Our network customers divide their 24 kV overhead lines into sections with switches on the pole, and want them worked both from the ground and from the control room. We need an outdoor pole-mounted SF6 load break switch, three poles in one sealed tank.

1. Ratings: 630 A, 50 Hz. It makes and breaks load current, closes onto a fault of 50 kA peak and carries 20 kA for 1 s. It need not break faults. Impulse level 125 kV.
2. Volume: 500 a year. Factory cost: aim at 6,000 euros.
3. The lines arrive from opposite sides, at the 260 mm pitch of the existing jumper supports. Each ends in a flat pad, 40 x 8 mm, with two 13.5 mm holes 40 mm apart, the first 20 mm from the end.
4. It hangs between the existing pole bracket's two upright faces, 425 mm apart, on two M16 bolts a side at 114 mm pitch. It must also stand unaided on the store floor.
5. Mass: at most 180 kg, for the truck's jib.
6. Size: at most 1,350 mm across the terminals, 1,100 mm along the poles and 600 mm high.
7. Outdoors, -25 to +40 °C, very heavy pollution: at least 750 mm of creepage.
8. Gas filling at most 0.1 MPa gauge, sealed for life.
9. A lineman works it with a hook stick, pulling at most 300 N. It must bear 600 N. Contact speed must not depend on him.
10. Remote working on 24 V DC, at most 10 A, from a separate cabinet, which also receives position, currents and voltages. Hand working must need no uncoupling.
11. The position shown must be that of the contacts. Both positions can be locked from the ground.
12. Low gas must block hand and motor, and show from the ground.
13. After an internal arc, gas must leave away from the lineman.
14. Earth clamp for 22 to 60 mm² wire.

We have sheet-metal, machining, welding, paint and gas-filling shops, an assembly hall, and the usual suppliers of castings, forgings, mouldings, ceramics, rubber, springs, electronics and catalogue parts.

**Design reasoning**

**What the brief loads**

1. Four cases size the switch: 20 kA for 1 s in the contacts; gas on flat tank walls; a 600 N pull on the arm; and the energy that throws the contacts. I fill to 0.07 MPa gauge, so each end carries 0.07 x 384 x 294 = 7.9 kN.

**Fitting three poles into 600 mm of height**

2. The bushings lie flat, three on each side of a tank 390 x 300 x 890 mm. Upright ones would stand 413 mm with their pads on a 300 mm tank: 713 mm, too high.
3. The motor drive hangs in a box under the tank. In line with the arm's shaft, the 285 mm motor alone would take the length from 980 to 1,265 mm.

**A flat tank that stays light**

4. The shell is 3 mm 304L, rolled from one sheet, with three 8 mm frames, six ribs and two bars behind each end. A plain 6 mm shell would add about 25 kg and break the mass limit, and the frames are needed anyway to carry the main shaft. The non-magnetic steel leaves no iron ring round a phase in the tank's walls.
5. Cost decides against a cast tank: sheet needs only the press tools of the two ends. Frame seats, port recesses and stud spacers are finished after welding, so the distortion from those welds does not reach the contacts.

**750 mm of creepage in a short bushing**

6. The width leaves 480 mm a side for bushing and pad, so the creepage must come from depth: eleven sheds, 124 mm across, on a 54 mm core. Each 23 mm pitch gives about 80 mm of surface; with shorter ends that makes about 850 mm. Glazed porcelain needs no mould and does not weather, but it is heavy.
7. A conducting coat outside and another in the bore keep the voltage in the porcelain. Conducting rubber cushions earth the outer one.

**Breaking 630 A at the same speed every time**

8. Each pole has a puffer: an acetal cylinder runs over a fixed PTFE piston and blows gas through a PTFE nozzle. The acetal is unfilled, because arced SF6 attacks glass. The forks, of glass laminate, still need a coating against it.
9. Twelve chromium-copper fingers grip an 18 mm pin. At their heels, the weakest section, they measure 12 x 4 x 4.6 = 221 mm²: 2.9 A/mm² in service and 91 A/mm² in a fault, which warms them by 2.2e-8 x (91e6)² / 3.45e6 = 53 K in 1 s. Tungsten-copper tips part last.
10. The stroke is 2 x 100 x tan 18° = 65 mm and leaves 40.5 mm between open contacts.
11. Driven directly, the arm would have to cover its 56° in about 55 ms, some 5 m/s at the eye. A spring toggle does it instead. The arm stretches a 26.2 N/mm spring from 35 to 67.5 mm: 13.1 x (67.5² - 35²) = 44 J.
12. A plain toggle starts at dead centre, 32° of the arm, where its torque is nil. A pawl therefore holds the main shaft until 50°, when the spring pulls with 1,770 N at 34 mm, or 60 N m. Let go earlier, the arm springs back. Sealed dampers and polyurethane buffers end the stroke.

**Telling the truth about the contacts**

13. A pointer on the arm would show "open" while the pawl still holds the contacts closed. Ours follows the main shaft through a rocker, a yoke and a bronze quill round the input shaft. That costs two more O-rings. The seal cartridge comes off from outside.

**Hand and motor on one arm**

14. The arm needs 61 N m at most. A 150 W gear motor (150 / 24 = 6.3 A) drives it through a slip clutch set to 90 N m, two dog pins, a crank and a link. At home, the crank's curved slots leave the arm free.

**Two locks**

15. A ring pulled down 40 mm shoots a bolt 14 mm into the arm's path, which stops the arm after about 20°.
16. Gas pressure holds a plunger back against a spring. As gas is lost, it first cuts the motor, then drops a red flag, then blocks the input crank. I estimate 0.037 MPa for the motor and 0.032 for the block.

**Making**

- Laser-cut, folded and welded stainless: tank fittings, box, levers. No tools to pay for at 500 a year.
- Drawn: both tank ends.
- Turned: port rings, bosses, shafts, copper rods, holders, tubes, pistons and nozzles.
- Fine-blanked: 18,000 fingers a year, which pay for a die.
- Moulded: 1,500 cylinders a year, with draft; bore and threads are turned afterwards. Also 3,000 silicone rubber shrouds.
- Forged: 3,000 copper terminals.
- Die-cut: gaskets, cushions and flaps.
- Bought: motor, clutch, dampers, bursting disc, switches, sensors, contact bands, socket, rail devices, fasteners.

**Assembly**

1. Weld the tank with both ends open; bore the seats, face the spacers, paint.
2. Fit feedthroughs and sensors.
3. Build the main shaft with forks and moving contacts on the bench; lower it through the frames' slots.
4. Fit rear plates, input crank with stretched spring, front plate with pawls, rocker and yoke.
5. Clamp in the six bushings and glue the shrouds on their caps.
6. Try the switch, set the dampers, add the molecular sieve, weld both ends.
7. Fit seal cartridge, gas lock, disc and valve; evacuate, fill, test for leaks.
8. Fit drive, indicator, arm, electrics, manual lock and lid.

**Check against the brief**

- 630 A continuous, load breaking, fault making, 20 kA: to be tested; 9 covers only the fingers' heating in a fault.
- 125 kV: to be tested, and the weakest point. The 70 mm caps at 260 mm pitch leave 190 mm between phases, where tables ask for 220. Air to earth is about 255 mm. Silicone rubber shrouds, 3 mm thick, are therefore glued over the caps and onto the porcelain, at some cost; the impulse test must prove them. If it fails, the caps must shrink or the buyer be asked for a wider pitch.
- Volume: the processes suit 500 a year. Cost: not costed, and to be priced against 6,000 euros before release; the sheet tank, laser-cut levers and few tools serve it.
- Pitch, pads, bracket holes: met, with 260 mm; 40 x 8 mm and 13.5 mm holes 20 and 60 mm from the end; 18 mm holes at 114 mm. The hangers measure 423 mm over their outer faces, as 425 would leave no play between the bracket's faces. Slotted shims, 0.5 and 1 mm thick, come loose with the switch and fill the gap at the bolts; the model leaves them out, and the fit must be tried. It stands on two angle-steel stands, 350 x 838 mm over all, with its weight between them.
- Mass: met. The pieces add up to about 163 kg, and gas and wires bring that to the specified 165 kg, of 180 allowed, without the capacitor; weigh the first one.
- Size: met, 1,216 x 980 x 535 mm of 1,350 x 1,100 x 600, with the arm at either end.
- Creepage: met, about 850 mm against 750.
- Outdoors, -25 to +40 °C: not shown; dampers and drive are to be tested cold, the contacts' heating at +40 °C.
- Filling: met, 0.07 MPa. At -25 °C it falls to 0.171 x 248 / 293 - 0.101 = 0.044 MPa, still above the motor's cut-off but only just above the estimated 0.043 at which the plunger starts to move. Tightness for life: to be tested; a loss of 1 - 0.138 / 0.145 = 5% already cuts the motor at -25 °C.
- Hand pull: met by calculation, 61 / (0.301 x cos 28°) = 230 N; seal friction is to be measured.
- 600 N: met. It gives 181 N m. The arm's hook notch sees 114 MPa. The input shaft's 21 mm hexagon is tightest, at about 105 MPa in shear against some 119 at yield.
- Contact speed: set by the spring; to be tested.
- 24 V, 10 A: met when running, 6.5 + 0.7 = 7.2 A with the heater. The motor's cut-off, now 12 A, must come down and the starting resistors be sized to stay within 10; starting current to be tested. Position, currents and voltages reach the socket.
- Free hand working: met with the motor at home. If the supply fails before the motor is back there, reversing the arm by hand must also slip the clutch, with up to (61 + 90) / 0.266 = 570 N: missed in that case. A capacitor in the drive box must bring the motor home then; its size is to be worked out, and it costs room.
- True indication, locking both positions: met, as the pointer follows the main shaft and the bolt stops the arm at about 20°, short of the pawl's 50°.
- Low gas: blocks, with 8 - 2 = 6 mm of plunger in the crank, and shows 56 x 27 mm of red; pressures and legibility from the ground to be tested.
- Internal arc: the disc vents at the end away from the arm, at 0.19 to 0.21 MPa. With a disc for 0.42 MPa a seam could sooner tear first; the hottest gas, at an assumed 80 °C, reaches only 0.171 x 353 / 293 - 0.101 = 0.105 MPa. The tank begins to yield at an estimated 0.12 to 0.15 MPa, so it is scrap afterwards. A stiff cover would turn the gas back against that end, from where it spreads sideways. Ours is 1 mm soft aluminium, screwed on at its upper edge only: it folds at 142 x 1² / 4 x 105 = 3,700 N mm, or 3.7 N m, and the gas brings 0.19 x 2,827 x 0.046 = 25 N m, so it bends up and lets the gas straight out. To be tested; a water test must also show that the tank does not yield at 0.105 MPa and that the seams tear only well above 0.21 MPa.
- Earth clamp: an M12 bolt grips the wire in an 11 mm cross hole, as a strand of 19 wires of 2 mm measures 10 mm and would just fill a hole of 10. To be tested at 60 mm².

The model below doesn't have the capacitor, the forks' coating or the lower motor cut-off yet. I hold back its release until it does.

design.py (build123d, millimetres) builds the pieces and their assembly, and ends with product, the parts list, where each made piece names the folder of its shop programs. Its other words: bodies: what moves as one, the first standing still; joins: how the copies of a body hold; joints: a tree, each at 0 in the pose drawn; after: joints that move first; holds_by: the pair that keeps a setting, or hand, or load; flexible: thin and springy; stops: copies that meet at the end of a range; loops: pins that close a linkage; followers: pushed along until they touch; springs: their two ends; order: each copy with the way it comes from, and how far; show: about six seconds of the product at work; comes_out: pulls right out; along: threaded on before the wire is fixed; pushed: stays until it is moved on; yearly: how many are made in a year; spec: the ratings, loads, sizes and flows of such a product; turn: leaves its place by turning; drives: what moves each axis; harnesses: wires and cables with their ends, holds and runs, cut to length; fills: oil, gas, sand, potting or vacuum in a vessel, not drawn. Part 1 of 6:

FILE: design.py
"""Pole-mounted SF6 load break switch, 24 kV 630 A, with hand and motor drive."""
from math import acos, atan2, cos, degrees, hypot, radians, sin, sqrt, tan

from build123d import *


# Tank: x runs along the bushings, y from the relief end to the arm
TANK_W, TANK_H, TANK_L, TANK_R, WALL = 390, 300, 890, 50, 3
ROOM_W, ROOM_H, ROOM_R = TANK_W - 2 * WALL, TANK_H - 2 * WALL, TANK_R - WALL
AXIS_Z = 335
TOP_Z, BELLY_Z = AXIS_Z + TANK_H / 2, AXIS_Z - TANK_H / 2
FIRST_POLE, POLE_PITCH = 132, 260
POLE_Y = [FIRST_POLE + k * POLE_PITCH for k in range(3)]
END_T, END_DEPTH, END_BEND, EMBOSS = 4, 16, 8, 4
PANELS = [(0, 86, 290, 76), (-50, -86, 190, 76)]  # pressed into the arm end: middle, width, height
BEAD_RIM = 21  # a bead is sunk in each panel, this far inside its edge
RELIEF_FACE, ARM_FACE = END_DEPTH - END_T, TANK_L - END_DEPTH + END_T
FRAME_Y, FRAME_T, FRAME_WEB, FRAME_GAP, SEAM_NOTCH = (263, 518, 730), 8, 20, 1, 12
RIB_T, RIB_H, ROOF_RIB_X = 5, 15, 12  # the roof's ribs lie beside the seam
LONG_RIB, SHORT_RIB = FRAME_Y[0] - END_DEPTH, FRAME_Y[2] - FRAME_Y[1] - FRAME_T
END_BAR_X, ARM_BAR_X, END_BAR_H, END_BAR_L, END_BAR_BACK, END_BAR_TOE = 80, 56, 25, 264, 100, 3
WIRE_WAY, WIRE_HOLE = (136, -131), 12  # x and height over the axis at which the sensors' leads pass the frames
FRAME_GROMMETS = [(s * WIRE_WAY[0], y, AXIS_Z + WIRE_WAY[1]) for s in (1, -1) for y in FRAME_Y[:2]]
HANGER_Y, HANGER_W, HANGER_H, HANGER_T, HANGER_HOLE, HANGER_HOLES, HANGER_HOLE_Z = (312, 735), 160, 50, 5, 18, 114, 31
EAR_L, EAR_ANGLE, THROAT, THROAT_H, BILL_Z = 56, 60, (18, 38), 34, 14
HANDLE_Y, HANDLE_L, HANDLE_H, HANDLE_D, HANDLE_BEND, HANDLE_LEAN = (154, 736), 118, 45, 10, 15, 42
STAND_Y, STAND_W, STAND_ANGLE, STAND_T, LEG_L = 26, 350, 35, 4, 195
FOOT_HOLE, FOOT_HOLES, FOOT_HOLE_Y = 14, 250, 21  # M12 bolts, where the switch sits on its bracket
EARTH_Z, EARTH_D, EARTH_L, EARTH_WIRE = 153, 22, 30, 11

# Pressure relief and filler
RELIEF_D, RELIEF_BORE, RELIEF_BOSS_L, RELIEF_PROUD, RELIEF_CIRCLE = 124, 60, 18, 4, 106  # behind the cover
RELIEF_BOLTS, COVER_POSTS = (RELIEF_CIRCLE / 2, 6), (RELIEF_CIRCLE / 2, 2, 76, 56)  # a circle of holes: radius, number, first angle, range
DISC_T, DISC_RISE, DISC_RING_T, DISC_SEAL = 0.15, 4.4, 6, 74
GROOVE_W, GROOVE_T = 4, 2.3  # face grooves for O-rings of 3 mm cord
COVER_D, COVER_DEPTH, COVER_T, COVER_BEND = 142, 14, 1, 3
SPACER_D, SPACER_BORE, COVER_SPACER = 10, 6, 10
VALVE_X, VALVE_CAP_AF, VALVE_CAP_L, VALVE_COLLAR, VALVE_NECK = -127, 25, 33, 3, 14
VALVE_D, VALVE_TAIL, VALVE_THREAD, CAP_RELIEF, CAP_THREAD, CAP_ROOM = 18, 8, 13, 5, 17, 28

# Bushings, measured outward from the seat of the porcelain's collar
SEAT_X = 191
GASKET_T, GASKET_SQUEEZE, GASKET_BORE = 4, 0.8, 94
PORT_D, PORT_BORE, PORT_RECESS, PORT_IN, PORT_OUT, GASKET_D, SEAT_RING_T = 140, 90, 114.2, 11, 6, 104, 1
COLLAR_D, COLLAR_T, INNER_L, INNER_D, BORE_D = 114, 21, 54, 82, 24
PILOT_D, PILOT_L, PILOT_SEAT, SHANK_SEAT, SHANK_SEAT_L = 25, 21, 16, 30.2, 42  # ground seats centre the conductor in the porcelain
MOUTH_D, MOUTH_L, RIBS, FIRST_RIB, RIB_PITCH = 29.2, 114, 2, 31, 12  # the bore widens toward the tip; the end in the gas is ribbed
SCREEN_Z, SCREEN_W, SCREEN_ROOT = -13, 8, 66  # in the gas, the earthed coat ends in a groove that shields its edge
NECK_D, SHED_D, TIP_D, TIP_Z = 88, 124, 72, 305
CORE_D = 54  # gives over 840 of creepage from the earthed coat to the cap
SHEDS, FIRST_SHED, SHED_PITCH, SHED_TIP_R, SHED_ROOT_R = 11, 61, 23, 5.5, 3.5
CLAMP_W, CLAMP_DEPTH, CLAMP_T, CLAMP_HOLE, STUD_PITCH, STUD_HOLE, STUD_L = 154, 24, 3, 116, 120, 11, 25
CUSHION_T, CUSHION_SQUEEZE, SPLIT_T, SPLIT_W, SPLIT_BORE, SPLIT_GAP = 4, 0.9, 4, 139, 95, 1
SPLIT_Z, WALL_Z, STUD_SPACER_D, STUD_END, STUD_THREAD = COLLAR_T + CUSHION_T - CUSHION_SQUEEZE, TANK_W / 2 - SEAT_X, 18, 10, 13
CLAMP_Z = SPLIT_Z + SPLIT_T + CLAMP_T
CAP_D, CAP_T, CAP_CONE, CAP_NECK, TERMINAL_L = 70, 11, 21, 25, 112
SHROUD_T, SHROUD_LAP = 3, 3
PAD_W, PAD_T, PAD_HOLE, PAD_END, PAD_PITCH = 40, 8, 13.5, 20, 40  # bar end 40
PAD_L, PAD_ARCH = 2 * PAD_END + PAD_PITCH + 2, 55  # flat to 2 beyond the end of the bar
SHANK_D, SHANK_L, SHANK_RELIEF, KEY_R, KEY_D, KEY_L, CAP_SEAL = 30, 40, 4, 20, 5, 12, 60
ROD_D, ROD_THREAD, ROD_FINE, NUT_L, BUTT_D, BUTT_L = 20, 30, 38, 13, 18, 5
END_WASHER_D, END_WASHER_BORE, END_WASHER_T, THRUST_T, DISC_SPRING_T, DISC_SPRING_H = 50, 25.4, 1.5, 2.5, 2.5, 3
NUT_Z = INNER_L + END_WASHER_T + THRUST_T + DISC_SPRING_H
ROD_L = TIP_Z - SHANK_L + NUT_Z + NUT_L
SHIM_D, SHIM_T = 35, 1
HOLDER_ROD_L = ROD_L - NUT_L - BUTT_L + SHIM_T

# Puffer interrupters, measured from the trunnions toward the fixed contact
FORK_R, SWING = 100, 18  # the main shaft lies FORK_R under the poles and swings SWING each way
SHAFT_Z = AXIS_Z - FORK_R
STROKE = 2 * FORK_R * tan(radians(SWING))
PIN_D, PIN_L, ARC_TIP_L, SPIGOT_D, SPIGOT_L = 18, 44, 11, 10, 4
CYLINDER_D, CYLINDER_BORE, CYLINDER_L, CYLINDER_DRAFT, HEAD_T, HEAD_WALL, HEAD_PORTS = 69, 64, 89, 1, 10, 3, (24, 8, 22.5)
NOZZLE_THREAD, SOCKET_Z, SOCKET_THREAD, NOZZLE_Z = 63, 28, 16, 14
TUBE_D, TUBE_BORE, TUBE_WEB, TUBE_THREAD, TUBE_AF, COLLAR_Z, NOSE_D, NOSE_Z = 28, 21, -6, 30, 36, 14, 20, 19
FINGERS, FINGER_T, FINGER_IN, FINGER_OUT, TOE_Z, FINGER_Z, FINGER_TIP_L, FINGER_TIP_R = 12, 4, 13, 19.5, 42.5, 47.5, 6.5, 17
TIP_FOOT, TIP_SLIT = 0.5, 1.6  # the slits between the fingers' tips narrow to 0.7 when the switch is open
SHIELD_D, SHIELD_BORE, SHIELD_L, SHIELD_VENTS, SHIELD_VENT_D, SHIELD_VENT_Z = 86, 72, 52, 6, 12, 27
ARC_FINGERS, GARTER_Z, GARTER_SEAT, GARTER_COIL = FINGERS // 2, (22, 41), 18, 5
COMB_D, COMB_T, STOP_D, STOP_L, STOP_THREAD, STOP_STUB, TOMMY_D = 34, 2, 25, 16, 8, 12, 4
REFILL_PORTS, REFILL_D, FLAP_D, FLAP_BORE, FLAP_T, FLAP_RECESS = (25, 12), 4, 57, 35, 1, 3
HOLDER_D, HOLDER_L, HOLDER_WEB, HOLDER_VENT, BAND_W, BAND_T = 45, 91, 5, 12, 10, 0.8
PISTON_THREAD, PISTON_L, PISTON_RING_W, PISTON_RING_T = 40, 14, 4, 1.5
PEG_D, PEG_HOLE, PEG_L, PEG_FOOT, NOZZLE_PEG_Z, PISTON_PEG_ANGLE = 3, 2.9, 6.5, 17, 20, 15  # pegs lock the PTFE threads
PISTON_RING_Z = (PISTON_L - FLAP_RECESS) / 2
TRUNNION_D, TRUNNION_CORE, TRUNNION_COLLAR, TRUNNION_PLAY = 12, 8, 15, 1.5
FORK_T, FORK_GAP, FORK_SCREWS, FORK_HUB_D, HEX_AF, HEX_PLAY, HEX_RELIEF = 10, 77, 38, 50, 25, 0.1, 4
SLEEVE_D, SLEEVE_L, SLEEVE_FLANGE, SEAT_SLOT, SADDLE_H = 40, 7.5, 14, 29.5, 16
SENSOR_T, SENSOR_CIRCLE = 22, 128
FEED_AT = (85, 455), (-66, 350)  # for the current transformers and for the voltage sensors
FEED_D, FEED_L, FEED_PROUD, FEED_PLUG, FEED_FLANGE, FEED_SEAL, FEED_SCREWS = 54, 12, 5, 22, 8, 29, (21.5, 4, 45)
FEED_PINS, FEED_PIN_D, FEED_PIN_IN, FEED_PIN_OUT = (6, 6), 2, 21, 15
FEED_BARREL_D, FEED_BARREL, FEED_GROOVES, FEED_GROOVE_W = 3, (-10, 6), (-6, -2, 2), 2

# Spring toggle
THROW = 28  # the arm's swing each way
CRANK_R, CRANK_RIM, LEVER_R = 125, 143, 200
PLATE_W, PLATE_H, PLATE_T, PILLAR_X, PILLAR_Z, PILLAR_L = 350, 288, 8, 160, 112, 85
REAR_Y = FRAME_Y[2] + FRAME_T + PLATE_T
FRONT_Y = REAR_Y + PILLAR_L
LEVER_T, LEVER_W, LEVER_HUB, LEVER_END, CRANK_T = 12, 44, 54, 28, 10
LEVER_Y, CRANK_Y = REAR_Y + 0.5, FRONT_Y - 7
MAIN_SHAFT_L, SHAFT_PROUD = 685, 3  # it stands proud of its lever for a fillet weld
SPRING_Y, SPRING_PIN_D, SPRING_PIN_BODY, SPRING_PIN_TAIL, SPRING_PIN_END, SPRING_CLIP = 788, 16, 30, 18, 10.5, 6.15
SHEAVE_D, SHEAVE_ROOT, SHEAVE_GROOVE, SHEAVE_T = 28, 22, 4, 12
# The spring's lengths run between the wire's centres at the crowns of its hooks; free, it is 127.5 of coils and two hooks that stand 30 clear of them
SPRING_D, SPRING_WIRE, SPRING_FREE, SPRING_COILS = 50, 7.5, 195, 16  # 26 N/mm: 920 N as fitted, 1,770 N and 44 J as it trips
CROWN = (SHEAVE_ROOT + SPRING_WIRE) / 2
BUFFER_D, BUFFER_BORE, BUFFER_T, BUFFER_R, BUFFER_HOLE, BUFFER_AF, BUFFER_HEAD, BUFFER_TAIL = 32, 16, 12, 140, 10.2, 22, 4, 20
DAMPER_D, DAMPER_L, DAMPER_STROKE, DAMPER_PRESS, DAMPER_BUTTON, DAMPER_ROD, DAMPER_NUT = 20, 74, 15, 14, 5, 6, (24, 6)
BLOCK_L, BLOCK_H, BLOCK_T, BLOCK_AT = 36, 30, 16, 32  # holds a damper, BLOCK_AT from what it brakes
PILLAR_AF, PILLAR_TAIL, PILLAR_THREAD, PILLAR_HOLE = 16, PLATE_T + FRAME_T + 1, 18, 8.2
INPUT_D, INPUT_AF, INPUT_TAIL, INPUT_FLATS, INPUT_COLLAR, INPUT_SEAT, INPUT_THREAD = 25, 21, 30, 26, 34, 28, 20
BOSS_D, BOSS_FLANGE, BOSS_BACK, BOSS_NOSE, BOSS_L, BUSH_FLANGE_T, NOSE_BUSH_L = 36, 48, 3, 32, 46, 1.5, 15
SIEVE_X, SIEVE_Z, SIEVE_W, SIEVE_H, SIEVE_DEPTH, SIEVE_SCREWS, SIEVE_MESH = 115, -2, 90, 80, 32, 96, (14, 14, 5, 4)
# Openings that lighten the plates and the crank and let the gas pass: middle, width, height; radius and angle
REAR_WINDOWS = [(114, -44, 80, 90)]
FRONT_WINDOWS, CRANK_WINDOWS = [(0, LEVER_R - FORK_R, 270, 46), (-SIEVE_X, 12, 70, 60)], [(92, 60), (82, 22)]

# Latch: a pawl holds the output lever at each end while the spring is wound. A pawl's x runs from its pivot through the lever's roller
PAWL_R, PAWL_T, PAWL_PIVOT, PAWL_PIVOT_BORE, PAWL_HUB, PAWL_GAP, PAWL_TOOTH, PAWL_LEAD = 90, 5, 12, 8.2, 26, 1.5, 6, 33
PAWL_Y, ROLLER_D, ROLLER_L = FRONT_Y - PAWL_T / 2 - 0.1, 15, 12
TRIP_R, TRIP_D, TRIP_L, TRIP_RAMP, TRIP_MEETS, TRIP_FREES = 62, 12, 16, 53, 46.5, 50  # the last two are degrees of the arm
PAWL_STOP_R, PAWL_STOP_ANGLE, PAWL_STOP_D, PAWL_STOP_L, PAWL_WINDOW, PAWL_TRAVEL = 57, -14, 10, 12, 18, 8
PAWL_TAIL, ANCHOR_D, ANCHOR_NECK, ANCHOR_TIP, ANCHOR_L, ANCHOR_DROP = 18, 4, 2.8, 2, (12, 20), 52
PAWL_SPRING_D, PAWL_WIRE, PAWL_FREE, PAWL_COILS = 8, 1, 38, 24  # 19 N
ANCHOR_Y, PAWL_CROWN = PAWL_Y + PAWL_T / 2 - ANCHOR_L[0] + ANCHOR_TIP, (ANCHOR_NECK + PAWL_WIRE) / 2

# Pointer drive: a rocker follows the main shaft and turns a quill round the input shaft
SEAL_D, SEAL_SPIGOT, SEAL_IN, SEAL_OUT, SEAL_FLANGE, SEAL_FLANGE_T, SEAL_HOLE, SEAL_SCREWS = 54, 47, 12, 15, 86, 5, 7.5, (36.5, 4, 45)
SEAL_BOSS_BORE, SEAL_BOSS_L, SEAL_PROUD, HOUSING_SEAL = 50, 15, 2, 58
SEAL_GROOVES, QUILL_GROOVES, SEAL_GROOVE_W, SEAL_GROOVE_T = (3.5, 10.5), (36, 43.5), 4.6, 2.9  # for O-rings of 3.5 mm cord
QUILL_D, QUILL_BORE, QUILL_BELL, QUILL_COLLAR, QUILL_END, QUILL_AF, QUILL_TANG, COLLAR_GAP = 38, 25.6, 33, 44, 35, 31, 10, 3
ROCKER_T, ROCKER_W, ROCKER_PIVOT, PIVOT_BORE, ROCKER_PIN_D, ROCKER_PIN_L, ROCKER_FINGER, END_PLAY = 4, 28, 12, 6.2, 8, 24, 10, 0.2
ROCKER_Y, ROCKER_R = FRONT_Y + PLATE_T + END_PLAY, FORK_R * sin(radians(THROW)) / sin(radians(THROW + SWING))
YOKE_Y, YOKE_W, YOKE_L, YOKE_HUB = 848, 24, 50, 56

# Operating arm and indicator
HUB_Y, HUB_L, HUB_D, HUB_SEAT = 910, 31, 44, 32
ARM_T, ARM_W, EYE_AT, EYE_R, EYE_SEAT = 8, 44, 301, 25, 28
EYE_WIRE = 8
POINTER_Y, POINTER_T, POINTER_L, POINTER_W, POINTER_TIP = 934, 3, 265, 26, 22
POINTER_ROOT, POINTER_HUB, POINTER_HUB_T, POST_R, POST_W, POST_T = 897, 52, 4, 47, 20, 10  # a post carries the blade past the drive lever
POST_L = POINTER_Y - POINTER_ROOT - POINTER_HUB_T
DIAL_Y, DIAL_T, DIAL_DEPTH = 929, 3, 134
STRIKER_R, STRIKER_D, STRIKER_L, STRIKER_SCREWS, STRIKER_THREAD = 236, 8, 17, 8, 9
SHOE_R, SHOE_L, SWITCH_ANGLE = 226, 8, 27.5  # a position switch is made 2 to 6 degrees before the end, and has travel for 3 beyond
SEESAW_AT, SEESAW_R, SEESAW_HUB, SEESAW_W, SEESAW_T, SEESAW_SPAN, SEESAW_FOOT = 222, 265, 17, 4.5, 6, 27.5, 2
SEESAW_ARC = SEESAW_R - SEESAW_HUB / 2  # from its pivot to the centre of its bow
STEP_D, STEP_NECK, STEP_BORE, STEP_PLAY = 12, 7, 4.2, 0.3  # stepped bushes for the seesaw and the drop flag
DIAL_BOLTS = [(806, 95), (806, 160)]  # y, z
ROOF_DEPTH, ROOF_GAP = 50, 16  # the gas switch's lead passes the roof's end
DIAL_LEAD, LEAD_HOLE = (885, 112), 8  # y, z at which the lock switch's lead enters

# Motor drive
MOTOR_Z, MOTOR_L, MOTOR_SCREWS, MOTOR_PILOT, MOTOR_SHAFT = 140, 285, (32.5, 4, 45), 50, 19
MOTOR_KEY_Y, MOTOR_KEY_W, MOTOR_KEY_L, KEYWAY_R = 849, 6, 28, 13  # key DIN 6885 A 6 x 6 x 28
DOG_FREE = 25  # a home switch stops the motor up to 17 degrees off the middle, and the arm must still be free
DRIVE_R, DRIVE_W, DRIVE_T, MOTOR_CRANK_Y, CRANK_HUB, CRANK_SEAT, CRANK_EYE = 56, 24, 10, 892, 72, 25, 28
DOG_D, DOG_L, DOG_R, DOG_PLAY = 10, 22, 25, 0.3
# The slip clutch is set to 90 N m. The arm needs 61; at its stop the coasting motor's 4.5 J go into 3 degrees of slip
CLUTCH_Y, CLUTCH_D, CLUTCH_L, CLUTCH_SEAT, CLUTCH_NECK, CLUTCH_FACE, CLUTCH_NUT = 827, 58, 45, 40, 10, 17, 9
CLUTCH_PLATE_T, CLUTCH_LUGS, CLUTCH_LUG_W, DRUM_D, DRUM_BORE, DRUM_WEB = 6, 4, 12, 70, 61, 12
DRUM_Y, DRUM_END = CLUTCH_Y + CLUTCH_FACE, MOTOR_CRANK_Y - BUSH_FLANGE_T - 0.15
DOG_Y, CIRCLIP_Y, CAM_Y = MOTOR_CRANK_Y + DRIVE_T / 2, MOTOR_CRANK_Y + DRIVE_T + 0.15, DIAL_Y - DIAL_T - 1.5
LINK_Y, LINK_T, LINK_W, LINK_PIN_D, LINK_PIN_L, LINK_EYE, CLIP_Z = 903, 6, 26, 12, 21, 14, 17.3
CAM_D, CAM_L, CAM_LIFT, CAM_FLANK, CAM_SPLAY, JOURNAL_D, JOURNAL_SEAT = 24, 10, 1.7, 9.85, 12, 12, 14
BUSH_COLLAR_D, BUSH_COLLAR_T = 28, 2  # on the indicator plate, round the end of the crank shaft
SWITCH_T, BUTTON, BUTTON_PRESS, BUTTON_TRAVEL = 10, 2.5, 1.7, 2.4  # sealed V3 micro switch; it trips at 0.5 to 1.3
SWITCH_W, SWITCH_H, SWITCH_HOLES = 28, 16, [(-11.1, -13.1), (11.1, -2.8)]

# Drive box
BOX_W, BOX_Y, BOX_Z, BOX_T = 256, 314, 55, 2
BOX_END, BOX_SEAM, MOTOR_PLATE_T = 825, 30, 6
BOX_H, BOX_L, MOTOR_Y = BELLY_Z - BOX_Z, BOX_END - BOX_Y, BOX_END - MOTOR_PLATE_T
RIM_Z, RIM_W, RIM_T, SPONGE, SPONGE_SQUEEZE = 59, 12, 3, 10, 3  # the lid's gasket bears on a rim inside the walls, whose edges shed the rain below it
LID_Z, LID_LIP, LUG_T = RIM_Z - SPONGE + SPONGE_SQUEEZE - BOX_T, 11, 3
LATCH_Y, LATCH_X, LATCH_Z, LATCH_GAP, LATCH_EAR_T = (412, 727), 142, 78, 10, 5
GEAR_Z, GEAR_T, GEAR_X, GEAR_Y = 170, 2, (-118, -50, 45), (328, 518, 798)  # the mounting plate is an L beside the motor
MOTOR_PULL = 50  # the motor is drawn back this far to be changed
GEAR_SCREWS = [(-108, 338), (37, 338), (37, 508), (-108, 508), (-108, 790)]
BOARD_AT, BOARD_W, BOARD_L, BOARD_T, STANDOFF = (-36, 423), 130, 120, 1.6, 10
BOARD_HOLES = [(i * (BOARD_W / 2 - 5), j * (BOARD_L / 2 - 5)) for i in (-1, 0, 1) for j in (-1, 1)]
# The nets at the pins of the board's connectors. Each switch has three: common, normally closed, normally open
SIGNALS = ["OPEN", "CLOSE", "IS_OPEN", "IS_CLOSED", "LOCKED", "LOW_GAS", "I_A", "I_B", "I_C", "V_A", "V_B", "V_C", "COMMON"]
BOARD_PINS = {"J1": ["+24V", "GND"], "J2": ["MOTOR_A", "MOTOR_B"], "J3": [*SIGNALS[:6], "IS_OPEN", "GND"], "J11": SIGNALS[6:],
              "J4": ["I_A", "COMMON", "I_B", "COMMON", "I_C", "COMMON"], "J10": ["V_A", "COMMON", "V_B", "COMMON", "V_C", "COMMON"],
              "J5": ["CONTROL", "CLOSE_FEED", "IS_CLOSED"], "J6": ["CONTROL", "OPEN_FEED", "IS_OPEN"],
              "J7": ["OPEN_IDLE", "OPEN_HOME", "OPEN_SIDE"], "J12": ["CLOSE_IDLE", "CLOSE_HOME", "CLOSE_SIDE"],
              "J8": ["GAS_OK", "LOCKED", "FREE"], "J9": ["GND", "GAS_OK", "LOW_GAS"]}
RAIL_AT, RAIL_L, RAIL_H, RAIL_SLOTS, RAIL_SCREWS, TERMINALS, TERMINAL_W = (-83, 660), 230, 7.5, 25, 200, 17, 5.2  # DIN rail 35 x 7.5
# Devices on the rail: width, length, height of the shoulders, length of the nose, height
TERMINAL_BLOCK, BREAKER, COUNTER, HEATER = (TERMINAL_W, 46, 32, 22, 40), (8.2, 64, 36, 26, 56), (30, 64, 36, 36, 55), (30, 60, 20, 44, 60)
EARTH_TERMINAL_Y, BREAKER_Y, COUNTER_Y, HEATER_Y, ENTRY_PITCH = 553, 662, 692, 755, 8
END_STOP = 4.8, 44, 20, 22, 28
END_STOP_Y = [EARTH_TERMINAL_Y - (TERMINAL_W + END_STOP[0]) / 2, EARTH_TERMINAL_Y + (TERMINALS + 0.5) * TERMINAL_W + END_STOP[0] / 2]
SOCKET_AT, SOCKET_D, SOCKET_FLANGE, SOCKET_HOLES, SOCKET_REAR, SOCKET_GASKET, SOCKET_SEAT = (600, 118), 40, 50, 40, 14, 1, 0.8  # y, z
VENT_AT = 40, 78  # x, z
SOCKET_PINS = [(0, 0), *[(r * cos(radians(360 * k / n)), r * sin(radians(360 * k / n))) for r, n in ((6, 6), (12, 12)) for k in range(n)]]
GLANDS, LEAD_D = [(102, 78), (-54, 80), (74, 78), (88, 102), (-106, 76), (-80, 92)], 4.7  # x, z of the gland for each switch's lead
TIE_W, TIE_L, TIE_H, TIE_T, TIE_FOOT, TIE_PITCH = 10, 20, 5, 1, 8, 125  # bridges for cable ties
TIE_Y, TANK_TIE_Y, LOOM_TIE_Y = [735 - k * TIE_PITCH for k in range(3)], (190, 310, 425, 590), (730, 525)
SENSOR_TIE_Y = [TANK_TIE_Y[0], *TANK_TIE_Y[2:]]
TIE_Z = {"lock": 254, "left": 70, "loom": 97, "right": 74, "plate": 155, "leg": 165, "home": 170}
LOOM_BAR_W, LOOM_BAR_L, LOOM_BAR_Z, LOOM_TIE, LOOM_D = 16, 82, 88, 72, 10.5  # carries the socket's wires toward the motor

# Manual lock, measured from the bolt's axis
LOCK_X, LOCK_Y, LOCK_W, LOCK_H, LOCK_OUT = -240, 842, 34, 60, 21
LOCK_IN = -LOCK_X - TANK_W / 2
LOCK_TOP, LOCK_SKIRT, LOCK_COVER_T, LOCK_SEAM = 57, 120, 2, 14
SLIDE_W, SLIDE_T, PULL, RING_DROP = 28, 5, 40, 160
BOLT_D, BOLT_L, BOLT_TRAVEL, GUIDE_OUTSIDE, GUIDE_L = 16, 109, 14, 28, 60
LOCK_PIN_D, LOCK_PIN_L = 6, 28
DETENT_AT, BALL_D, DETENT_HOLE = (8, -20), 6, 2.5  # the ball bears at 25 degrees, so that it rides out even when dry
DETENT_SPRING_D, DETENT_WIRE, DETENT_SPRING_L, DETENT_FREE, DETENT_COILS = 5.6, 0.8, 14, 21, 10  # 20 N
BALL_X = SLIDE_T + sqrt(BALL_D ** 2 - DETENT_HOLE ** 2) / 2
LOCK_SCREWS, LOCK_SWITCH_AT, LEDGE_L, LOCK_CHAMFER = [(28, 20), (28, -45)], (4, -52), 28, 1.5
TRIP_Z = LOCK_SWITCH_AT[1] - BUTTON + BUTTON_PRESS - 3

# Low-gas lock
GAS_X, GAS_Z, GAS_PAD_W, GAS_PAD_H, GAS_PAD_T = -118, 290, 108, 92, 10
HOOD_W, HOOD_H, HOOD_DEPTH, HOOD_T, HOOD_FOOT, HOOD_SCREWS = 86, 62, 40, 2, 15, (64, 78)
GAS_BODY_T, GAS_SPIGOT, GAS_BORE, GAS_PORT, GAS_SEAL, GAS_VENT, GAS_SCREWS = 12, 14, 36, 42, 43, 2.8, (66, 42)
BELLOWS_D, BELLOWS_BORE, BELLOWS_L, GAS_TRAVEL, FLAG_D, FLAG_L, FLAG_RECESS = 34, 24, 24, 8, 20, 12, 4
GAS_STEM, GAS_NOSE_HOLE = 12, 13
GAS_SPRING_D, GAS_WIRE, GAS_FREE, GAS_COILS = 20, 1.6, 41, 6  # it starts the plunger at 0.043 MPa, cuts the motor at 0.037 and blocks at 0.032
GAS_Y = ARM_FACE + GAS_PAD_T
PLUNGER_Y = GAS_Y - GAS_SPIGOT - BELLOWS_L
FLAG_Z = BELLOWS_L + GAS_SPIGOT + GAS_BODY_T + 5
DROP_W, DROP_T, DROP_FALL, DROP_HOLD, DROP_PLAY = 56, 2, 30, 2.5, 0.5  # the drop flag hangs by DROP_HOLD on the gas flag's end
DROP_POSTS, DROP_SLOT = [(-19, -8), (-19, -21)], (60, 5)
DROP_Z = FLAG_Z + FLAG_L - DROP_HOLD - BELLOWS_L - GAS_SPIGOT

# Standard parts by thread: across flats, bolt head, nut; washer's bore, outside, thickness; pan head
HEXAGON = {4: (7, 2.8, 3.2), 5: (8, 3.5, 4.7), 6: (10, 4, 5.2), 8: (13, 5.3, 6.8), 10: (16, 6.4, 8.4), 12: (18, 7.5, 10.8)}
WASHER = {3: (3.2, 7, 0.5), 4: (4.3, 9, 0.8), 8: (8.4, 16, 1.6), 10: (10.5, 20, 2)}
LARGE_WASHER = {4: (4.3, 12, 1), 5: (5.3, 15, 2), 6: (6.4, 18, 1.6), 8: (8.4, 24, 2)}
PAN = {3: (5.6, 2.4), 4: (8, 3.1), 5: (9.5, 3.7)}
CAP_HEAD = {4: (7, 3), 5: (8.5, 4), 6: (10, 5)}
DOWEL_PRESS = 0.03  # the hole for a pressed dowel is reamed so much under size

WAYS = {"+x": ((0, 1, 0), (1, 0, 0)), "-x": ((0, -1, 0), (-1, 0, 0)), "+y": ((-1, 0, 0), (0, 1, 0)),
        "-y": ((1, 0, 0), (0, -1, 0)), "+z": ((1, 0, 0), (0, 0, 1)), "-z": ((1, 0, 0), (0, 0, -1))}
UP, DOWN = (Align.CENTER, Align.CENTER, Align.MIN), (Align.CENTER, Align.CENTER, Align.MAX)


def at(x, y, z, way="+z", spin=0):
    """A place whose own z points the given way, turned about it by spin."""
    return Plane((x, y, z), *WAYS[way]).location * Rot(0, 0, spin)


def on_rail(y):
    return at(RAIL_AT[0], y, GEAR_Z - RAIL_H, "-z")


def swung(u, v, angle):
    a = radians(angle)
    return u * cos(a) - v * sin(a), u * sin(a) + v * cos(a)


def trip_pin(arm):
    """Where the trip pin stands, seen from the pawl that it frees."""
    return Vector(PAWL_R, -LEVER_R) + Vector(swung(0, FORK_R, -SWING)) + Vector(swung(0, TRIP_R, arm - THROW - SWING))


# Pins of the toggle and of the motor link, as x and height over the tank's axis; buffers and rocker pin over the main shaft
CRANK_PIN = swung(0, -CRANK_R, THROW)
LEVER_PIN = (LEVER_R * sin(radians(SWING)), LEVER_R * cos(radians(SWING)) - FORK_R)
SPRING_L = hypot(LEVER_PIN[0] - CRANK_PIN[0], LEVER_PIN[1] - CRANK_PIN[1])
SPRING_FITTED = SPRING_L + 2 * CROWN
BUFFERS = [swung(s * (LEVER_W + BUFFER_D) / 2, BUFFER_R, -s * SWING) for s in (1, -1)]
DRIVE_PIN, ROCKER_PIN = swung(-DRIVE_R, 0, THROW), swung(0, ROCKER_R, -SWING)
LINK_L = AXIS_Z - MOTOR_Z
PAWL_AT = swung(PAWL_R, LEVER_R, -SWING)

# The pawls that hold the switch closed and open, the anchors of their springs on them and on the front plate, and their stop pins
PAWLS = [at(s * PAWL_AT[0], PAWL_Y, SHAFT_Z + PAWL_AT[1], way, SWING) for s, way in ((1, "+y"), (-1, "-y"))]
RAMP_AT, TRIP_END = trip_pin(TRIP_MEETS).dot(Vector(swung(0, 1, -TRIP_RAMP))), trip_pin(2 * THROW)
TRIPPED = [0, 90 - TRIP_RAMP - degrees(atan2(TRIP_END.Y, TRIP_END.X) + acos(RAMP_AT / TRIP_END.length))]  # the trip pin keeps the idle pawl pressed down
PAWL_POSES = [pawl * Rot(0, 0, -angle) for pawl, angle in zip(PAWLS, TRIPPED)]
ANCHORS, ANCHORS_AT_REST = ([Vector(x, ANCHOR_Y, z) for x, _, z in ((pawl * Pos(-PAWL_TAIL, 0)).position for pawl in pawls)] for pawls in (PAWL_POSES, PAWLS))
PLATE_ANCHORS = [at(x, y, z - ANCHOR_DROP, "+y") for x, y, z in ANCHORS_AT_REST]
PAWL_STOPS = [pawl * Pos(*swung(PAWL_STOP_R, 0, PAWL_STOP_ANGLE - PAWL_TRAVEL / 2)) for pawl in PAWLS]

# A closing and an opening damper for the lever pin and for the crank pin, each from the place where these come to rest
DAMPERS = [*[Pos(0, REAR_Y + BLOCK_H / 2, SHAFT_Z) * Rot(0, s * SWING, 0) * Pos(s * SPRING_PIN_BODY / 2, 0, LEVER_R) * Rot(0, s * 90, 0) for s in (1, -1)],
           *[Pos(0, FRONT_Y + PLATE_T + BLOCK_H / 2, AXIS_Z) * Rot(0, -s * THROW, 0) * Pos(s * SPRING_PIN_TAIL / 2, 0, -CRANK_R) * Rot(0, s * 90, 0) for s in (1, -1)]]
DAMPED = [DAMPER_PRESS, 0] * 2

# Micro switches on the back of the indicator plate, from the arm's axis: closed, open, motor off home on its opening and on its closing side
DIAL_SWITCHES = [*[Rot(0, 0, a) * Pos(0, BUTTON - BUTTON_PRESS - SHOE_R) * Rot(0, 0, 180) for a in (SWITCH_ANGLE, -SWITCH_ANGLE)],
                 *[Pos(s * (CAM_D / 2 - CAM_LIFT + BUTTON), MOTOR_Z - AXIS_Z) * Rot(0, 0, s * 90) for s in (1, -1)]]
GAS_SWITCH = Pos(FLAG_D / 2 + BUTTON - BUTTON_PRESS, 0) * Rot(0, 0, 90)
LOCK_SWITCH = Pos(*LOCK_SWITCH_AT) * Rot(0, 0, 180)
SWITCHES = [*[at(0, DIAL_Y - DIAL_T, AXIS_Z, "-y") * place for place in DIAL_SWITCHES],
            at(LOCK_X, LOCK_Y + SWITCH_T / 2, AXIS_Z, "-y") * LOCK_SWITCH, at(GAS_X, GAS_Y + GAS_BODY_T, GAS_Z, "+y") * GAS_SWITCH]
PRESSED = [BUTTON_PRESS, 0, 0, 0, BUTTON_PRESS, 0]
BUTTONS = [place * at(0, -press, SWITCH_T / 2, "+y") for place, press in zip(SWITCHES, PRESSED)]
HOOD_LEAD = (FLAG_D / 2 + BUTTON - BUTTON_PRESS + SWITCH_H / 2, GAS_BODY_T + SWITCH_T / 2)

# The striker's leading end, seen from the seesaw's pivot, and the tilt at which the bow touches it
STRIKER_NOSE = Vector(swung(STRIKER_SCREWS / 2, -STRIKER_R, THROW)) + Vector(0, SEESAW_AT)
SEESAW_TILT = degrees(atan2(STRIKER_NOSE.Y, STRIKER_NOSE.X)
                      + acos((SEESAW_ARC ** 2 + STRIKER_NOSE.length ** 2 - (SEESAW_R + STRIKER_D / 2) ** 2) / (2 * SEESAW_ARC * STRIKER_NOSE.length))) - 90
SEESAW_OVER = degrees((BUTTON_TRAVEL - BUTTON_PRESS) / (SEESAW_AT * sin(radians(SWITCH_ANGLE))))  # the further tilt that a button has travel for

# Tie bridges, each with its bar along its own y: in the tank, under the lock, on the box's two walls, on the indicator plate, on a leg, under the voltage sensors, over the home switches
BRIDGES = [*[at(WIRE_WAY[0], y, BELLY_Z + WALL) for y in TANK_TIE_Y], at(-TANK_W / 2, LOCK_Y, TIE_Z["lock"], "-x"),
           *[at(BOX_T - BOX_W / 2, y, TIE_Z[row], "+x", 90) for row, places in (("left", TIE_Y), ("loom", LOOM_TIE_Y)) for y in places],
           *[at(BOX_W / 2 - BOX_T, y, TIE_Z["right"], "-x", 90) for y in TIE_Y],
           at(-BOX_W / 2, GAS_Y + HOOD_LEAD[1], TIE_Z["plate"], "+x"), at(-STAND_W / 2, LOCK_Y, TIE_Z["leg"], "-x"),
           *[at(-WIRE_WAY[0], y, BELLY_Z + WALL) for y in SENSOR_TIE_Y], at(TIE_L, DIAL_Y - DIAL_T, TIE_Z["home"], "-y", 90)]


# ---------------------------------------------------------------- sketches that several pieces share

def outline(*corners, plane=Plane.XY):
    """A polygon; a third number rounds that corner or, if it is negative, chamfers it."""
    with BuildSketch(plane) as sketch:
        Polygon(*[c[:2] for c in corners], align=None)
        for u, v, edge in (c for c in corners if len(c) == 3):
            (fillet if edge > 0 else chamfer)(sketch.vertices().sort_by_distance((u, v, 0))[0], abs(edge))
    return sketch.sketch


def section(*corners):
    """Half the section of a round piece, as radius and height."""
    return outline(*corners, plane=Plane.XZ)


def face_groove(d, z, way=-1):
    """The section of an O-ring's groove in a face."""
    inner, outer, floor = (d - GROOVE_W) / 2, (d + GROOVE_W) / 2, z + way * GROOVE_T
    return section((inner, z), (inner, floor), (outer, floor), (outer, z))


def hexagon_hole(play):
    """For the main shaft."""
    with BuildSketch() as sketch:
        RegularPolygon((HEX_AF + play) / 2, 6, major_radius=False, rotation=30)
    return sketch.sketch


def flatted_hole(d, flats):
    """For a shaft's end with two flats."""
    with BuildSketch() as sketch:
        Circle(d / 2 + 0.1)
        Rectangle(flats + 0.2, 2 * d, mode=Mode.INTERSECT)
    return sketch.sketch


def both_sides(*corners):
    """The corners of a right half, followed by those of the left."""
    return [*corners, *[(-c[0], *c[1:]) for c in corners[::-1]]]


def channel(width, height, t, r, plane):
    """A folded U, standing on its back."""
    w = width / 2
    return outline(*both_sides((w, 0, r + t), (w, height), (w - t, height), (w - t, t, r)), plane=plane)


def curved_slot(radius, half_angle, width):
    """A slot that hangs under the origin and curves about it."""
    with BuildSketch() as sketch:
        with BuildLine(mode=Mode.PRIVATE) as path:
            CenterArc((0, 0), radius, -90 - half_angle, 2 * half_angle)
        SlotArc(path.wire(), width)
    return sketch.sketch


def switch_holes(place):
    return [(place * Pos(*hole)).position for hole in SWITCH_HOLES]


def make_ring(outside, bore, length):
    with BuildPart() as p:
        with BuildSketch():
            Circle(outside / 2)
            Circle(bore / 2, mode=Mode.SUBTRACT)
        extrude(amount=length)
    return p.part


def tray(width, length, height, t, r):
    """A sheet with four folded edges and open corners."""
    with BuildPart() as p:
        extrude(channel(width, height, t, r, Plane.XZ), length / 2 - r - t, both=True)
        extrude(channel(length, height, t, r, Plane.YZ), width / 2 - r - t, both=True)
    return p.part


def hood(width, height, depth, t, foot):
    """A folded hat on two feet, closed by two side flaps."""
    h = height / 2
    with BuildPart() as p:
        hat = outline(*both_sides((h - t, depth - t, t), (h - t, 0, 2 * t), (h + foot, 0), (h + foot, t), (h, t, t), (h, depth, 2 * t)), plane=Plane.YZ)
        extrude(hat, width / 2 - 2 * t, both=True)
        extrude(channel(width, depth - 0.5, t, t, Plane((0, 0, depth), (1, 0, 0), (0, 1, 0))), h - 2 * t, both=True)
    return p.part


# ---------------------------------------------------------------- tank

def make_shell():  # rolled from one sheet, with its seam along the top
    with BuildPart() as p:
        with BuildSketch(Plane.XZ):
            RectangleRounded(TANK_W, TANK_H, TANK_R)
            RectangleRounded(ROOM_W, ROOM_H, ROOM_R, mode=Mode.SUBTRACT)
        extrude(amount=-TANK_L)
        with BuildSketch(Plane.YZ):
            with Locations(*[(y, 0) for y in POLE_Y]):
                Circle(PORT_D / 2)
        extrude(amount=TANK_W, both=True, mode=Mode.SUBTRACT)
        with Locations(*FEED_AT):
            Cylinder(FEED_D / 2, TANK_H, align=DOWN, mode=Mode.SUBTRACT)  # feedthroughs
    return p.part


def end_pan():
    """A flanged end; its lip is edge-welded to the shell."""
    with BuildPart() as hollow:
        with BuildSketch(Plane.XY.offset(END_T)):
            RectangleRounded(ROOM_W - 2 * END_T, ROOM_H - 2 * END_T, ROOM_R - END_T)
        extrude(amount=END_DEPTH)
        fillet(hollow.edges().group_by(Axis.Z)[0], END_BEND)
    with BuildPart() as p:
        with BuildSketch():
            RectangleRounded(ROOM_W, ROOM_H, ROOM_R)
        extrude(amount=END_DEPTH)
        fillet(p.edges().group_by(Axis.Z)[0], END_BEND + END_T)
        add(hollow.part, mode=Mode.SUBTRACT)
    return p.part


def make_relief_end():
    with BuildPart() as p:
        add(end_pan())
        Hole(RELIEF_D / 2)
        with Locations((VALVE_X, 0)):
            Hole(VALVE_D / 2)
    return p.part


def embossed_pan():
    slope = 55
    shift = END_T * tan(radians(90 - slope) / 2)
    with BuildPart() as p:
        add(end_pan())
        for u, v, w, h in PANELS:  # raised panels
            for z, less, mode in ((END_T, 0, Mode.ADD), (0, shift, Mode.SUBTRACT)):
                with BuildSketch(Plane((u, v, z))):
                    RectangleRounded(w - 2 * less, h - 2 * less, 18 - less)
                extrude(amount=EMBOSS, taper=slope, mode=mode)
            for z, less, mode in ((EMBOSS, 0, Mode.ADD), (EMBOSS + END_T, shift, Mode.SUBTRACT)):  # its bead
                with BuildSketch(Plane((u, v, z), (1, 0, 0), (0, 0, -1))):
                    RectangleRounded(w - 2 * (BEAD_RIM + less), h - 2 * (BEAD_RIM + less), 13 - less)
                extrude(amount=EMBOSS, taper=slope, mode=mode)
    return p.part


def make_arm_end():
    with BuildPart() as p:
        add(embossed_pan())
        Hole(SEAL_FLANGE / 2)
        with Locations((-GAS_X, GAS_Z - AXIS_Z)):
            Hole(GAS_PORT / 2)
    return p.part


def make_frame(stock=0):  # stiffens the shell and carries the main shaft; it stands on the belly, and its weld bridges the gap at sides and roof
    w, h = ROOM_W / 2 - FRAME_WEB, ROOM_H / 2 - FRAME_WEB
    with BuildPart() as p:
        with BuildSketch():
            with Locations((0, -FRAME_GAP / 2)):
                RectangleRounded(ROOM_W - 2 * FRAME_GAP, ROOM_H - FRAME_GAP, ROOM_R + FRAME_GAP)
            with Locations((0, ROOM_H / 2)):
                Circle(SEAM_NOTCH / 2, mode=Mode.SUBTRACT)  # passes the seam's root
        extrude(amount=FRAME_T)
        window = outline(*both_sides((30, SADDLE_H - FORK_R, 5), (44, -h, 12), (w, -h, 80), (w, h, 80)))
        extrude(window, FRAME_T, both=True, mode=Mode.SUBTRACT)
        with Locations((0, -FORK_R)):
            Hole(SLEEVE_D / 2 - stock)  # bored to size in the welded tank
            Box(SEAT_SLOT, SLEEVE_D, FRAME_T, align=(Align.CENTER, Align.MIN, Align.MIN), mode=Mode.SUBTRACT)  # passes the bare hexagon, but not its sleeve
        with GridLocations(2 * PILLAR_X, 2 * PILLAR_Z, 2, 2):
            Hole(4)  # M8
        with Locations(*both_sides(WIRE_WAY)):
            Hole(WIRE_HOLE / 2)
    return p.part


def make_rib(length):  # from frame to frame, it keeps the flat roof or belly from bulging
    with BuildPart() as p:
        Box(RIB_T, length, RIB_H, align=(Align.CENTER, Align.MIN, Align.CENTER))
    return p.part


def make_end_bar():  # two stiffen each flat end against the gas and against the vacuum before filling
    with BuildPart() as p:
        extrude(section(*both_sides((END_BAR_L / 2, 0), (END_BAR_L / 2, END_BAR_TOE), (END_BAR_BACK / 2, END_BAR_H))), RIB_T / 2, both=True)
    return p.part


def make_port_ring(stock=0):  # its recess centres the porcelain, and the step in it sets the gasket's squeeze; stock is left on both until the tank is welded
    recess, step, land, floor = PORT_RECESS / 2 - stock, GASKET_D / 2 - stock, stock - SEAT_RING_T, stock + GASKET_SQUEEZE - GASKET_T
    with BuildPart() as p:
        revolve(section((PORT_BORE / 2, -PORT_IN, 3), (PORT_D / 2, -PORT_IN, -0.5), (PORT_D / 2, PORT_OUT, -0.5), (recess, PORT_OUT, -1 - stock),
                        (recess, land), (step, land), (step, floor), (PORT_BORE / 2, floor)), Axis.Z)
        with Locations((0, 0, -PORT_IN)), PolarLocations(SENSOR_CIRCLE / 2, 2):
            Hole(2.5, 11)  # M5, blind
    return p.part


def make_hanger():
    w, t = HANGER_W / 2, HANGER_T
    tip, inner = swung(EAR_L, 0, EAR_ANGLE), swung(EAR_L, t, EAR_ANGLE)
    ear = Plane((w, 0, 0), (*swung(1, 0, EAR_ANGLE), 0), (*swung(0, -1, EAR_ANGLE), 0))
    with BuildPart() as p:
        plan = outline((0, 0), (w, 0, 7 + t), (w + tip[0], tip[1]), (w + inner[0], inner[1]), (w - t * tan(radians(EAR_ANGLE / 2)), t, 7), (0, t))
        extrude(plan, HANGER_H, dir=(0, 0, 1))
        near, far = THROAT
        hook = outline((near, -1), (near, THROAT_H, 9.5), (far, THROAT_H, 9.5), (far, BILL_Z, 4), (EAR_L - 1, BILL_Z, 6), (EAR_L - 1, HANGER_H, 14), (near, HANGER_H),
                       (near, HANGER_H + 1), (EAR_L + 1, HANGER_H + 1), (EAR_L + 1, -1), plane=ear)
        extrude(hook, 2 * t, both=True, mode=Mode.SUBTRACT)  # lifting hook
        mirror(about=Plane.YZ)
        with BuildSketch(Plane.XZ):
            RectangleRounded(40, 18, 4)  # lets rain run off
            with Locations((0, HANGER_HOLE_Z)), GridLocations(HANGER_HOLES, 0, 2, 1):
                Circle(HANGER_HOLE / 2)  # M16 bolts of the pole bracket
        extrude(amount=t, both=True, mode=Mode.SUBTRACT)
    return p.part


def make_handle():
    w = HANDLE_L / 2
    with BuildPart() as p:
        with BuildLine() as path:
            FilletPolyline((0, -w, 0), (0, -w, HANDLE_H), (0, w, HANDLE_H), (0, w, 0), radius=HANDLE_BEND)
        with BuildSketch(Plane((0, -w, 0))):
            Circle(HANDLE_D / 2)
        sweep(path=path.wire())
    return p.part


def angle_section(plane):
    a, t = STAND_ANGLE, STAND_T
    return outline((0, 0), (a, 0), (a, t), (t, t), (t, a), (0, a), plane=plane)


def make_left_leg():
    with BuildPart() as p:
        extrude(angle_section(Plane.XY), LEG_L, dir=(0, 0, 1))
        extrude(section((0, 0), (STAND_ANGLE, 0), (STAND_ANGLE, STAND_ANGLE)), STAND_ANGLE, both=True, mode=Mode.SUBTRACT)  # mitre
        with BuildSketch(Plane.XZ):
            with Locations((STAND_W / 2, AXIS_Z)):
                RectangleRounded(TANK_W, TANK_H, TANK_R)  # saddle for the tank's corner
        extrude(amount=STAND_ANGLE, both=True, mode=Mode.SUBTRACT)
    return p.part


def make_right_leg():
    with BuildPart() as p:
        add(make_left_leg())
        mirror(about=Plane.YZ, mode=Mode.REPLACE)
    return p.part

def make_foot_bar():
    w = STAND_W / 2
    with BuildPart() as p:
        extrude(angle_section(Plane.YZ), w, both=True)
        extrude(section(*both_sides((w, 0), (w - STAND_ANGLE, STAND_ANGLE))), STAND_ANGLE, both=True, mode=Mode.INTERSECT)  # mitres
        with Locations((0, FOOT_HOLE_Y)), GridLocations(FOOT_HOLES, 0, 2, 1):
            Hole(FOOT_HOLE / 2)
    return p.part


def make_earth_boss():
    with BuildPart() as p:
        revolve(section((6, 0), (EARTH_D / 2, 0), (EARTH_D / 2, EARTH_L, -1), (6, EARTH_L)), Axis.Z)  # M12
        with Locations((0, 0, EARTH_L / 2)):
            Cylinder(EARTH_WIRE / 2, EARTH_D, rotation=(0, 90, 0), mode=Mode.SUBTRACT)  # earth wire, 22 to 60 mm2
    return p.part


def make_relief_boss():
    r = RELIEF_BORE / 2
    with BuildPart() as p:
        revolve(section((r, -RELIEF_BOSS_L, -1), (RELIEF_D / 2, -RELIEF_BOSS_L, -1), (RELIEF_D / 2, 0, -0.5), (r, 0, -0.5)), Axis.Z)
        revolve(face_groove(DISC_SEAL, 0), Axis.Z, mode=Mode.SUBTRACT)
        with PolarLocations(*RELIEF_BOLTS):
            Hole(3, 12)  # M6, blind
    return p.part


def make_bursting_disc():  # the dome faces the gas; at 0.19 to 0.21 MPa it snaps through and opens along its cross score
    r = RELIEF_BORE / 2 - 1
    with BuildPart() as p:
        with BuildSketch(Plane.XZ):
            with BuildLine():
                Polyline((r, 0), (RELIEF_D / 2, 0), (RELIEF_D / 2, DISC_T), (r, DISC_T))
                for z in (0, DISC_T):
                    TangentArc((0, z - DISC_RISE), (r, z), tangent=(1, 0))
                Line((0, -DISC_RISE), (0, DISC_T - DISC_RISE))
            make_face()
        revolve(axis=Axis.Z)
        with PolarLocations(*RELIEF_BOLTS):
            Hole(3.3)
    return p.part


def make_disc_ring():
    with BuildPart() as p:
        add(make_ring(RELIEF_D, RELIEF_BORE, DISC_RING_T))
        with PolarLocations(*RELIEF_BOLTS):
            Hole(3.3)
        with PolarLocations(*COVER_POSTS):
            Hole(2.5)  # M5
    return p.part


def make_relief_cover():  # hangs by its upper edge, under a folded roof; the gas bends it up and goes straight out
    r, t = COVER_D / 2, COVER_T
    with BuildPart() as p:
        extrude(outline((-r, -t), (r, -t, COVER_BEND + t), (r, COVER_DEPTH - t), (r - t, COVER_DEPTH - t), (r - t, 0, COVER_BEND), (-r, 0), plane=Plane.YZ), r, both=True)
        with PolarLocations(*COVER_POSTS):
            Hole(2.75)
    return p.part


def make_cover_spacer():
    return make_ring(SPACER_D, SPACER_BORE, COVER_SPACER)


def make_valve_boss():  # M18 x 1.5 outside, M10 x 1 inside
    r, top = VALVE_D / 2, VALVE_COLLAR + VALVE_NECK
    with BuildPart() as p:
        revolve(section((4.5, -VALVE_TAIL), (r, -VALVE_TAIL, -0.5), (r, 0), (12.5, 0), (12.5, VALVE_COLLAR), (r, VALVE_COLLAR), (r, top, -1), (4.5, top)), Axis.Z)
        with Locations((0, 0, top)):
            Hole(5, VALVE_THREAD)
    return p.part


def make_fill_valve():
    with BuildPart() as p:
        add(hexagon(13, 5))
        Cylinder(5, 10, align=DOWN)
        Cylinder(4, 12, align=UP)
        with Locations((0, 0, 12)):
            Hole(2.5, 5)
    return p.part


def make_valve_cap():
    with BuildPart() as p:
        add(hexagon(VALVE_CAP_AF, VALVE_CAP_L))
        Hole(8.25, CAP_ROOM)
        Hole(VALVE_D / 2, CAP_THREAD)  # M18 x 1.5
        Hole(9.25, CAP_RELIEF)  # clears the thread's run-out
        Hole(10.9, 1.2)  # O-ring
    return p.part


def make_feedthrough_boss():
    r, bore = FEED_D / 2, FEED_PLUG / 2 + 0.25
    with BuildPart() as p:
        revolve(section((bore, -FEED_L), (r, -FEED_L, -1), (r, 0, -0.5), (bore, 0)), Axis.Z)
        revolve(face_groove(FEED_SEAL, 0), Axis.Z, mode=Mode.SUBTRACT)
        with PolarLocations(*FEED_SCREWS):
            Hole(2, 8.5)  # M4, blind
    return p.part


def make_feedthrough():  # epoxy, cast gas-tight round the pins that lead the sensors' signals out
    r, plug, pin = FEED_D / 2, FEED_PLUG / 2, make_feed_pin()
    with BuildPart() as p:
        revolve(section((0, -FEED_L), (plug - 0.5, -FEED_L, 1), (plug, 0), (r, 0), (r - 0.3, FEED_FLANGE, 0.5), (0, FEED_FLANGE)), Axis.Z)
        with PolarLocations(*FEED_PINS):
            add(pin, mode=Mode.SUBTRACT)
        with PolarLocations(*FEED_SCREWS):
            Hole(2.25)
    return p.part


def make_feed_pin():  # the resin shrinks onto its bare, grooved barrel; crimped sockets push onto both ends
    r, barrel = FEED_PIN_D / 2, FEED_BARREL_D / 2
    edges = [FEED_BARREL[0], *[z + s * FEED_GROOVE_W / 2 for z in FEED_GROOVES for s in (-1, 1)], FEED_BARREL[1]]
    collars = [corner for low, high in zip(edges[::2], edges[1::2]) for corner in ((r, low), (barrel, low), (barrel, high), (r, high))]
    with BuildPart() as p:
        revolve(section((0, -FEED_PIN_IN), (r, -FEED_PIN_IN, -0.4), *collars, (r, FEED_PIN_OUT, -0.4), (0, FEED_PIN_OUT)), Axis.Z)
    return p.part
